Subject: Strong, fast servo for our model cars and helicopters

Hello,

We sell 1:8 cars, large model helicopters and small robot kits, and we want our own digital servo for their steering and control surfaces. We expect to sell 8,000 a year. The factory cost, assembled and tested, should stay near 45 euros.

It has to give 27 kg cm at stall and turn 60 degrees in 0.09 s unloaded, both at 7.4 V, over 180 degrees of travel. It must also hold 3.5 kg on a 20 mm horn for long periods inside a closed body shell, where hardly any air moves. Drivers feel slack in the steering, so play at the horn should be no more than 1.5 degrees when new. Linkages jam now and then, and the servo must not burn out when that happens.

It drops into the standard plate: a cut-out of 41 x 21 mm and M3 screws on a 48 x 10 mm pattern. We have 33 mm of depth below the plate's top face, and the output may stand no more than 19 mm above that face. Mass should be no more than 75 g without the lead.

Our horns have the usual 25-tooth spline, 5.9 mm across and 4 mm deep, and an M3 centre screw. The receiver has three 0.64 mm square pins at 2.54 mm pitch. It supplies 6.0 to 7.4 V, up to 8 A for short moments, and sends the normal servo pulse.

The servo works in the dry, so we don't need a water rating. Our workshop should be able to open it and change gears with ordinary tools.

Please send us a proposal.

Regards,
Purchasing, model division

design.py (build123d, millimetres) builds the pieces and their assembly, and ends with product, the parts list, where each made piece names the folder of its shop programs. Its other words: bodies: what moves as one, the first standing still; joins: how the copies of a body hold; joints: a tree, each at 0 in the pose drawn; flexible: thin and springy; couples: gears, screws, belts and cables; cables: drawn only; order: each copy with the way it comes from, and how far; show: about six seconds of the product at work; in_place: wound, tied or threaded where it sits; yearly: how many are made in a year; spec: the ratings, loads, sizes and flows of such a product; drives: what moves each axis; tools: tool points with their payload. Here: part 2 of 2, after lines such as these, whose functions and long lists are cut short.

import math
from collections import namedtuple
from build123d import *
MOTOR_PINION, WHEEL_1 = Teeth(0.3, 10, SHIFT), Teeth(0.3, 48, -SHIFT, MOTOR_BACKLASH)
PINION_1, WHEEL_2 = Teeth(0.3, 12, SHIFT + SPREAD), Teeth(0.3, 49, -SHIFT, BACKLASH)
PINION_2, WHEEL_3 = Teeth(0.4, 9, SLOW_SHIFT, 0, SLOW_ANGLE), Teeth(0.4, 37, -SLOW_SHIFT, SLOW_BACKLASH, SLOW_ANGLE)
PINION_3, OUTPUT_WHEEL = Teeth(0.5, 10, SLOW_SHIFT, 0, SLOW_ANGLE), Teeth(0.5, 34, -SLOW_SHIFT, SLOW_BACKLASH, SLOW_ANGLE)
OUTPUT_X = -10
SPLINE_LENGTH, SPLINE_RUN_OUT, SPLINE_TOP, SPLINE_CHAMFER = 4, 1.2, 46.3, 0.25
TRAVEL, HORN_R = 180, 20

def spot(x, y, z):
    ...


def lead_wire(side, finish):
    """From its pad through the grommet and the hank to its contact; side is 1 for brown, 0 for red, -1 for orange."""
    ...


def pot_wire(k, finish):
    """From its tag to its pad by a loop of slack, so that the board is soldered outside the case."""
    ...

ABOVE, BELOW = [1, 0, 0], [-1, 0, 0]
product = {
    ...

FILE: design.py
    "couples": [
        {"follows": "gear 3", "drive": "output", "ratio": -OUTPUT_WHEEL.count / PINION_3.count, "between": ["Third pinion-1", "Output gear-1"]},
        {"follows": "gear 2", "drive": "gear 3", "ratio": -WHEEL_3.count / PINION_2.count, "between": ["Second pinion-1", "Third wheel-1"]},
        {"follows": "gear 1", "drive": "gear 2", "ratio": -WHEEL_2.count / PINION_1.count, "between": ["First pinion-1", "Second wheel-1"]},
        {"follows": "rotor", "drive": "gear 1", "ratio": -WHEEL_1.count / MOTOR_PINION.count, "between": ["Motor pinion-1", "First wheel-1"]},
    ],
    # At 7.4 V: 14 mN m x 274 x 0.70 (four greased meshes) = 2.69 N m at stall, a quarter of it for long; 30900 rpm / 274 = 60 degrees in 0.09 s
    "drives": [{"joint": "output", "by": ["Motor can-1", "Motor rotor-1"], "rated": 0.7, "peak": 2.69, "speed": 666, "brake": False}],
    # The payload hangs on the user's 20 mm horn, which is left off
    "tools": [{"on": "Output gear-1", "at": spot(OUTPUT_X - HORN_R, 0, SPLINE_TOP), "payload_kg": 3.5}],
    # Rails: 6.0 to 7.4 V, 6 A at stall, from the receiver by the red (plus) and brown (minus) wire to J1;
    #        3.3 V, 10 mA, from the regulator U2 for the controller U1 and the potentiometer.
    #        The JR plug and the 22 AWG lead carry the 1.5 A of the rated load for long, and the stall current for a second.
    # Motor: H-bridge of Q1, Q2 (P-channel, 12 A) and Q3, Q4 (N-channel, 17 A), each on an output of its own; both low sides brake it,
    #        and a low side that is on locks its high side off. Its tags are soldered into the board.
    # Overload: U1 reads the motor's current at the shunt R8, and holds it to 1.5 A after a second of stall or when its own sensor reads 85 C.
    # Position: potentiometer by three wires to RV1, wiper to U1's converter. Command: pulse on the orange wire to U1,
    #        which keeps the target inside the travel and brakes if the wiper reads outside it, so the motor never runs into the stops.
    # There is no holding brake and no stop button: without supply there is no torque.
    "cables": [
        lead_wire(1, "#3a2020 plastic"), lead_wire(0, "#c8161a plastic"), lead_wire(-1, "#e0661a plastic"),
        pot_wire(0, "black plastic"), pot_wire(1, "yellow plastic"), pot_wire(2, "red plastic"),
    ],
    "order": [
        {"put": ["Middle case-1"]},
        {"put": ["Centre pin-1", "Short pin-1"], "from": ABOVE, "travel": 15},
        # The shaft stands on an anvil pin through the end cap while its pinion is pressed on, so the motor's bearings take no load
        {"group": "motor", "steps": [{"put": ["Motor can-1", "Motor rotor-1"]}, {"put": ["Motor pinion-1"], "from": ABOVE, "travel": 6}]},
        # Heat-sink paste fills the gap between the can and its cradle
        {"put": ["@motor"], "from": BELOW, "travel": 30},
        {"put": ["Motor screw-1", "Motor screw-2"], "from": ABOVE, "travel": 20},
        # A bead of adhesive between its side and the cross wall keeps the potentiometer's zero
        {"put": ["Potentiometer body-1", "Potentiometer shaft-1"], "from": BELOW, "travel": 35},
        {"put": ["Clamp screw-1", "Clamp washer-1"], "from": BELOW, "travel": 25},
        # The board lies on the case's two feet and the motor's two collars while the tags are soldered
        # The lead is threaded through the grommet and soldered to the board first, and the three go in together
        {"put": ["Control board-1"], "from": BELOW, "travel": 10},
        {"put": ["Grommet-1"], "from": BELOW, "travel": 10},
        {"group": "gear 1", "steps": [{"put": ["First pinion-1"]}, {"put": ["First wheel-1"], "from": BELOW, "travel": 5}]},
        # Lubrication: both pins, each gear's bore and thrust faces and all teeth are greased as the gears go in,
        # with 0.3 g of synthetic lithium grease with PTFE, NLGI 1, for life
        {"put": ["@gear 1"], "from": ABOVE, "travel": 16},
        {"group": "output", "steps": [{"put": ["Output gear-1"]}, {"put": ["Stop pin-1"], "from": ABOVE, "travel": 18},
                                      {"put": ["Bearing outer ring-1", "Bearing inner ring-1"], "from": BELOW, "travel": 6}]},
        {"put": ["@output"], "from": ABOVE, "travel": 15},
        {"group": "gear 2", "steps": [{"put": ["Second pinion-1"]}, {"put": ["Second wheel-1"], "from": BELOW, "travel": 6}]},
        {"put": ["@gear 2"], "from": ABOVE, "travel": 22},
        {"group": "gear 3", "steps": [{"put": ["Third pinion-1"]}, {"put": ["Third wheel-1"], "from": ABOVE, "travel": 6}]},
        {"put": ["@gear 3"], "from": ABOVE, "travel": 20},
        {"group": "top", "steps": [{"put": ["Top case-1"]}, {"put": ["Pin bush-1", "Short pin bush-1"], "from": BELOW, "travel": 16},
                                   {"put": ["Bearing outer ring-2", "Bearing inner ring-2"], "from": BELOW, "travel": 18}]},
        {"put": ["@top"], "from": ABOVE, "travel": 25},
        {"group": "cover", "steps": [{"put": ["Bottom cover-1"]}, {"put": ["Insulating pad-1"], "from": ABOVE, "travel": 8}]},
        {"put": ["@cover"], "from": BELOW, "travel": 10},
        {"put": ["Case screw-1", "Case screw-2", "Case screw-3", "Case screw-4"], "from": BELOW, "travel": 35},
        {"put": ["Label-1"], "from": ABOVE, "travel": 10},
        # The plug comes crimped on the lead
        {"put": ["Plug housing-1", "Plug contact-1", "Plug contact-2", "Plug contact-3"], "from": [0, 0, 1], "travel": 20},
        {"put": ["Twist tie-1"], "in_place": "tied"},
    ],
    "show": [{"move": {"output": TRAVEL / 2}, "seconds": 1.2}, {"move": {"output": -TRAVEL / 2}, "seconds": 2.2},
             {"move": {"output": 45}, "seconds": 1.4}, {"move": {"output": -20}, "seconds": 0.7}, {"move": {"output": 0}, "seconds": 0.5}],
    "spec": {"grams": 63, "volts": 7.4, "loads": [{"joint": "output", "newton_metres": 2.69}]},
}
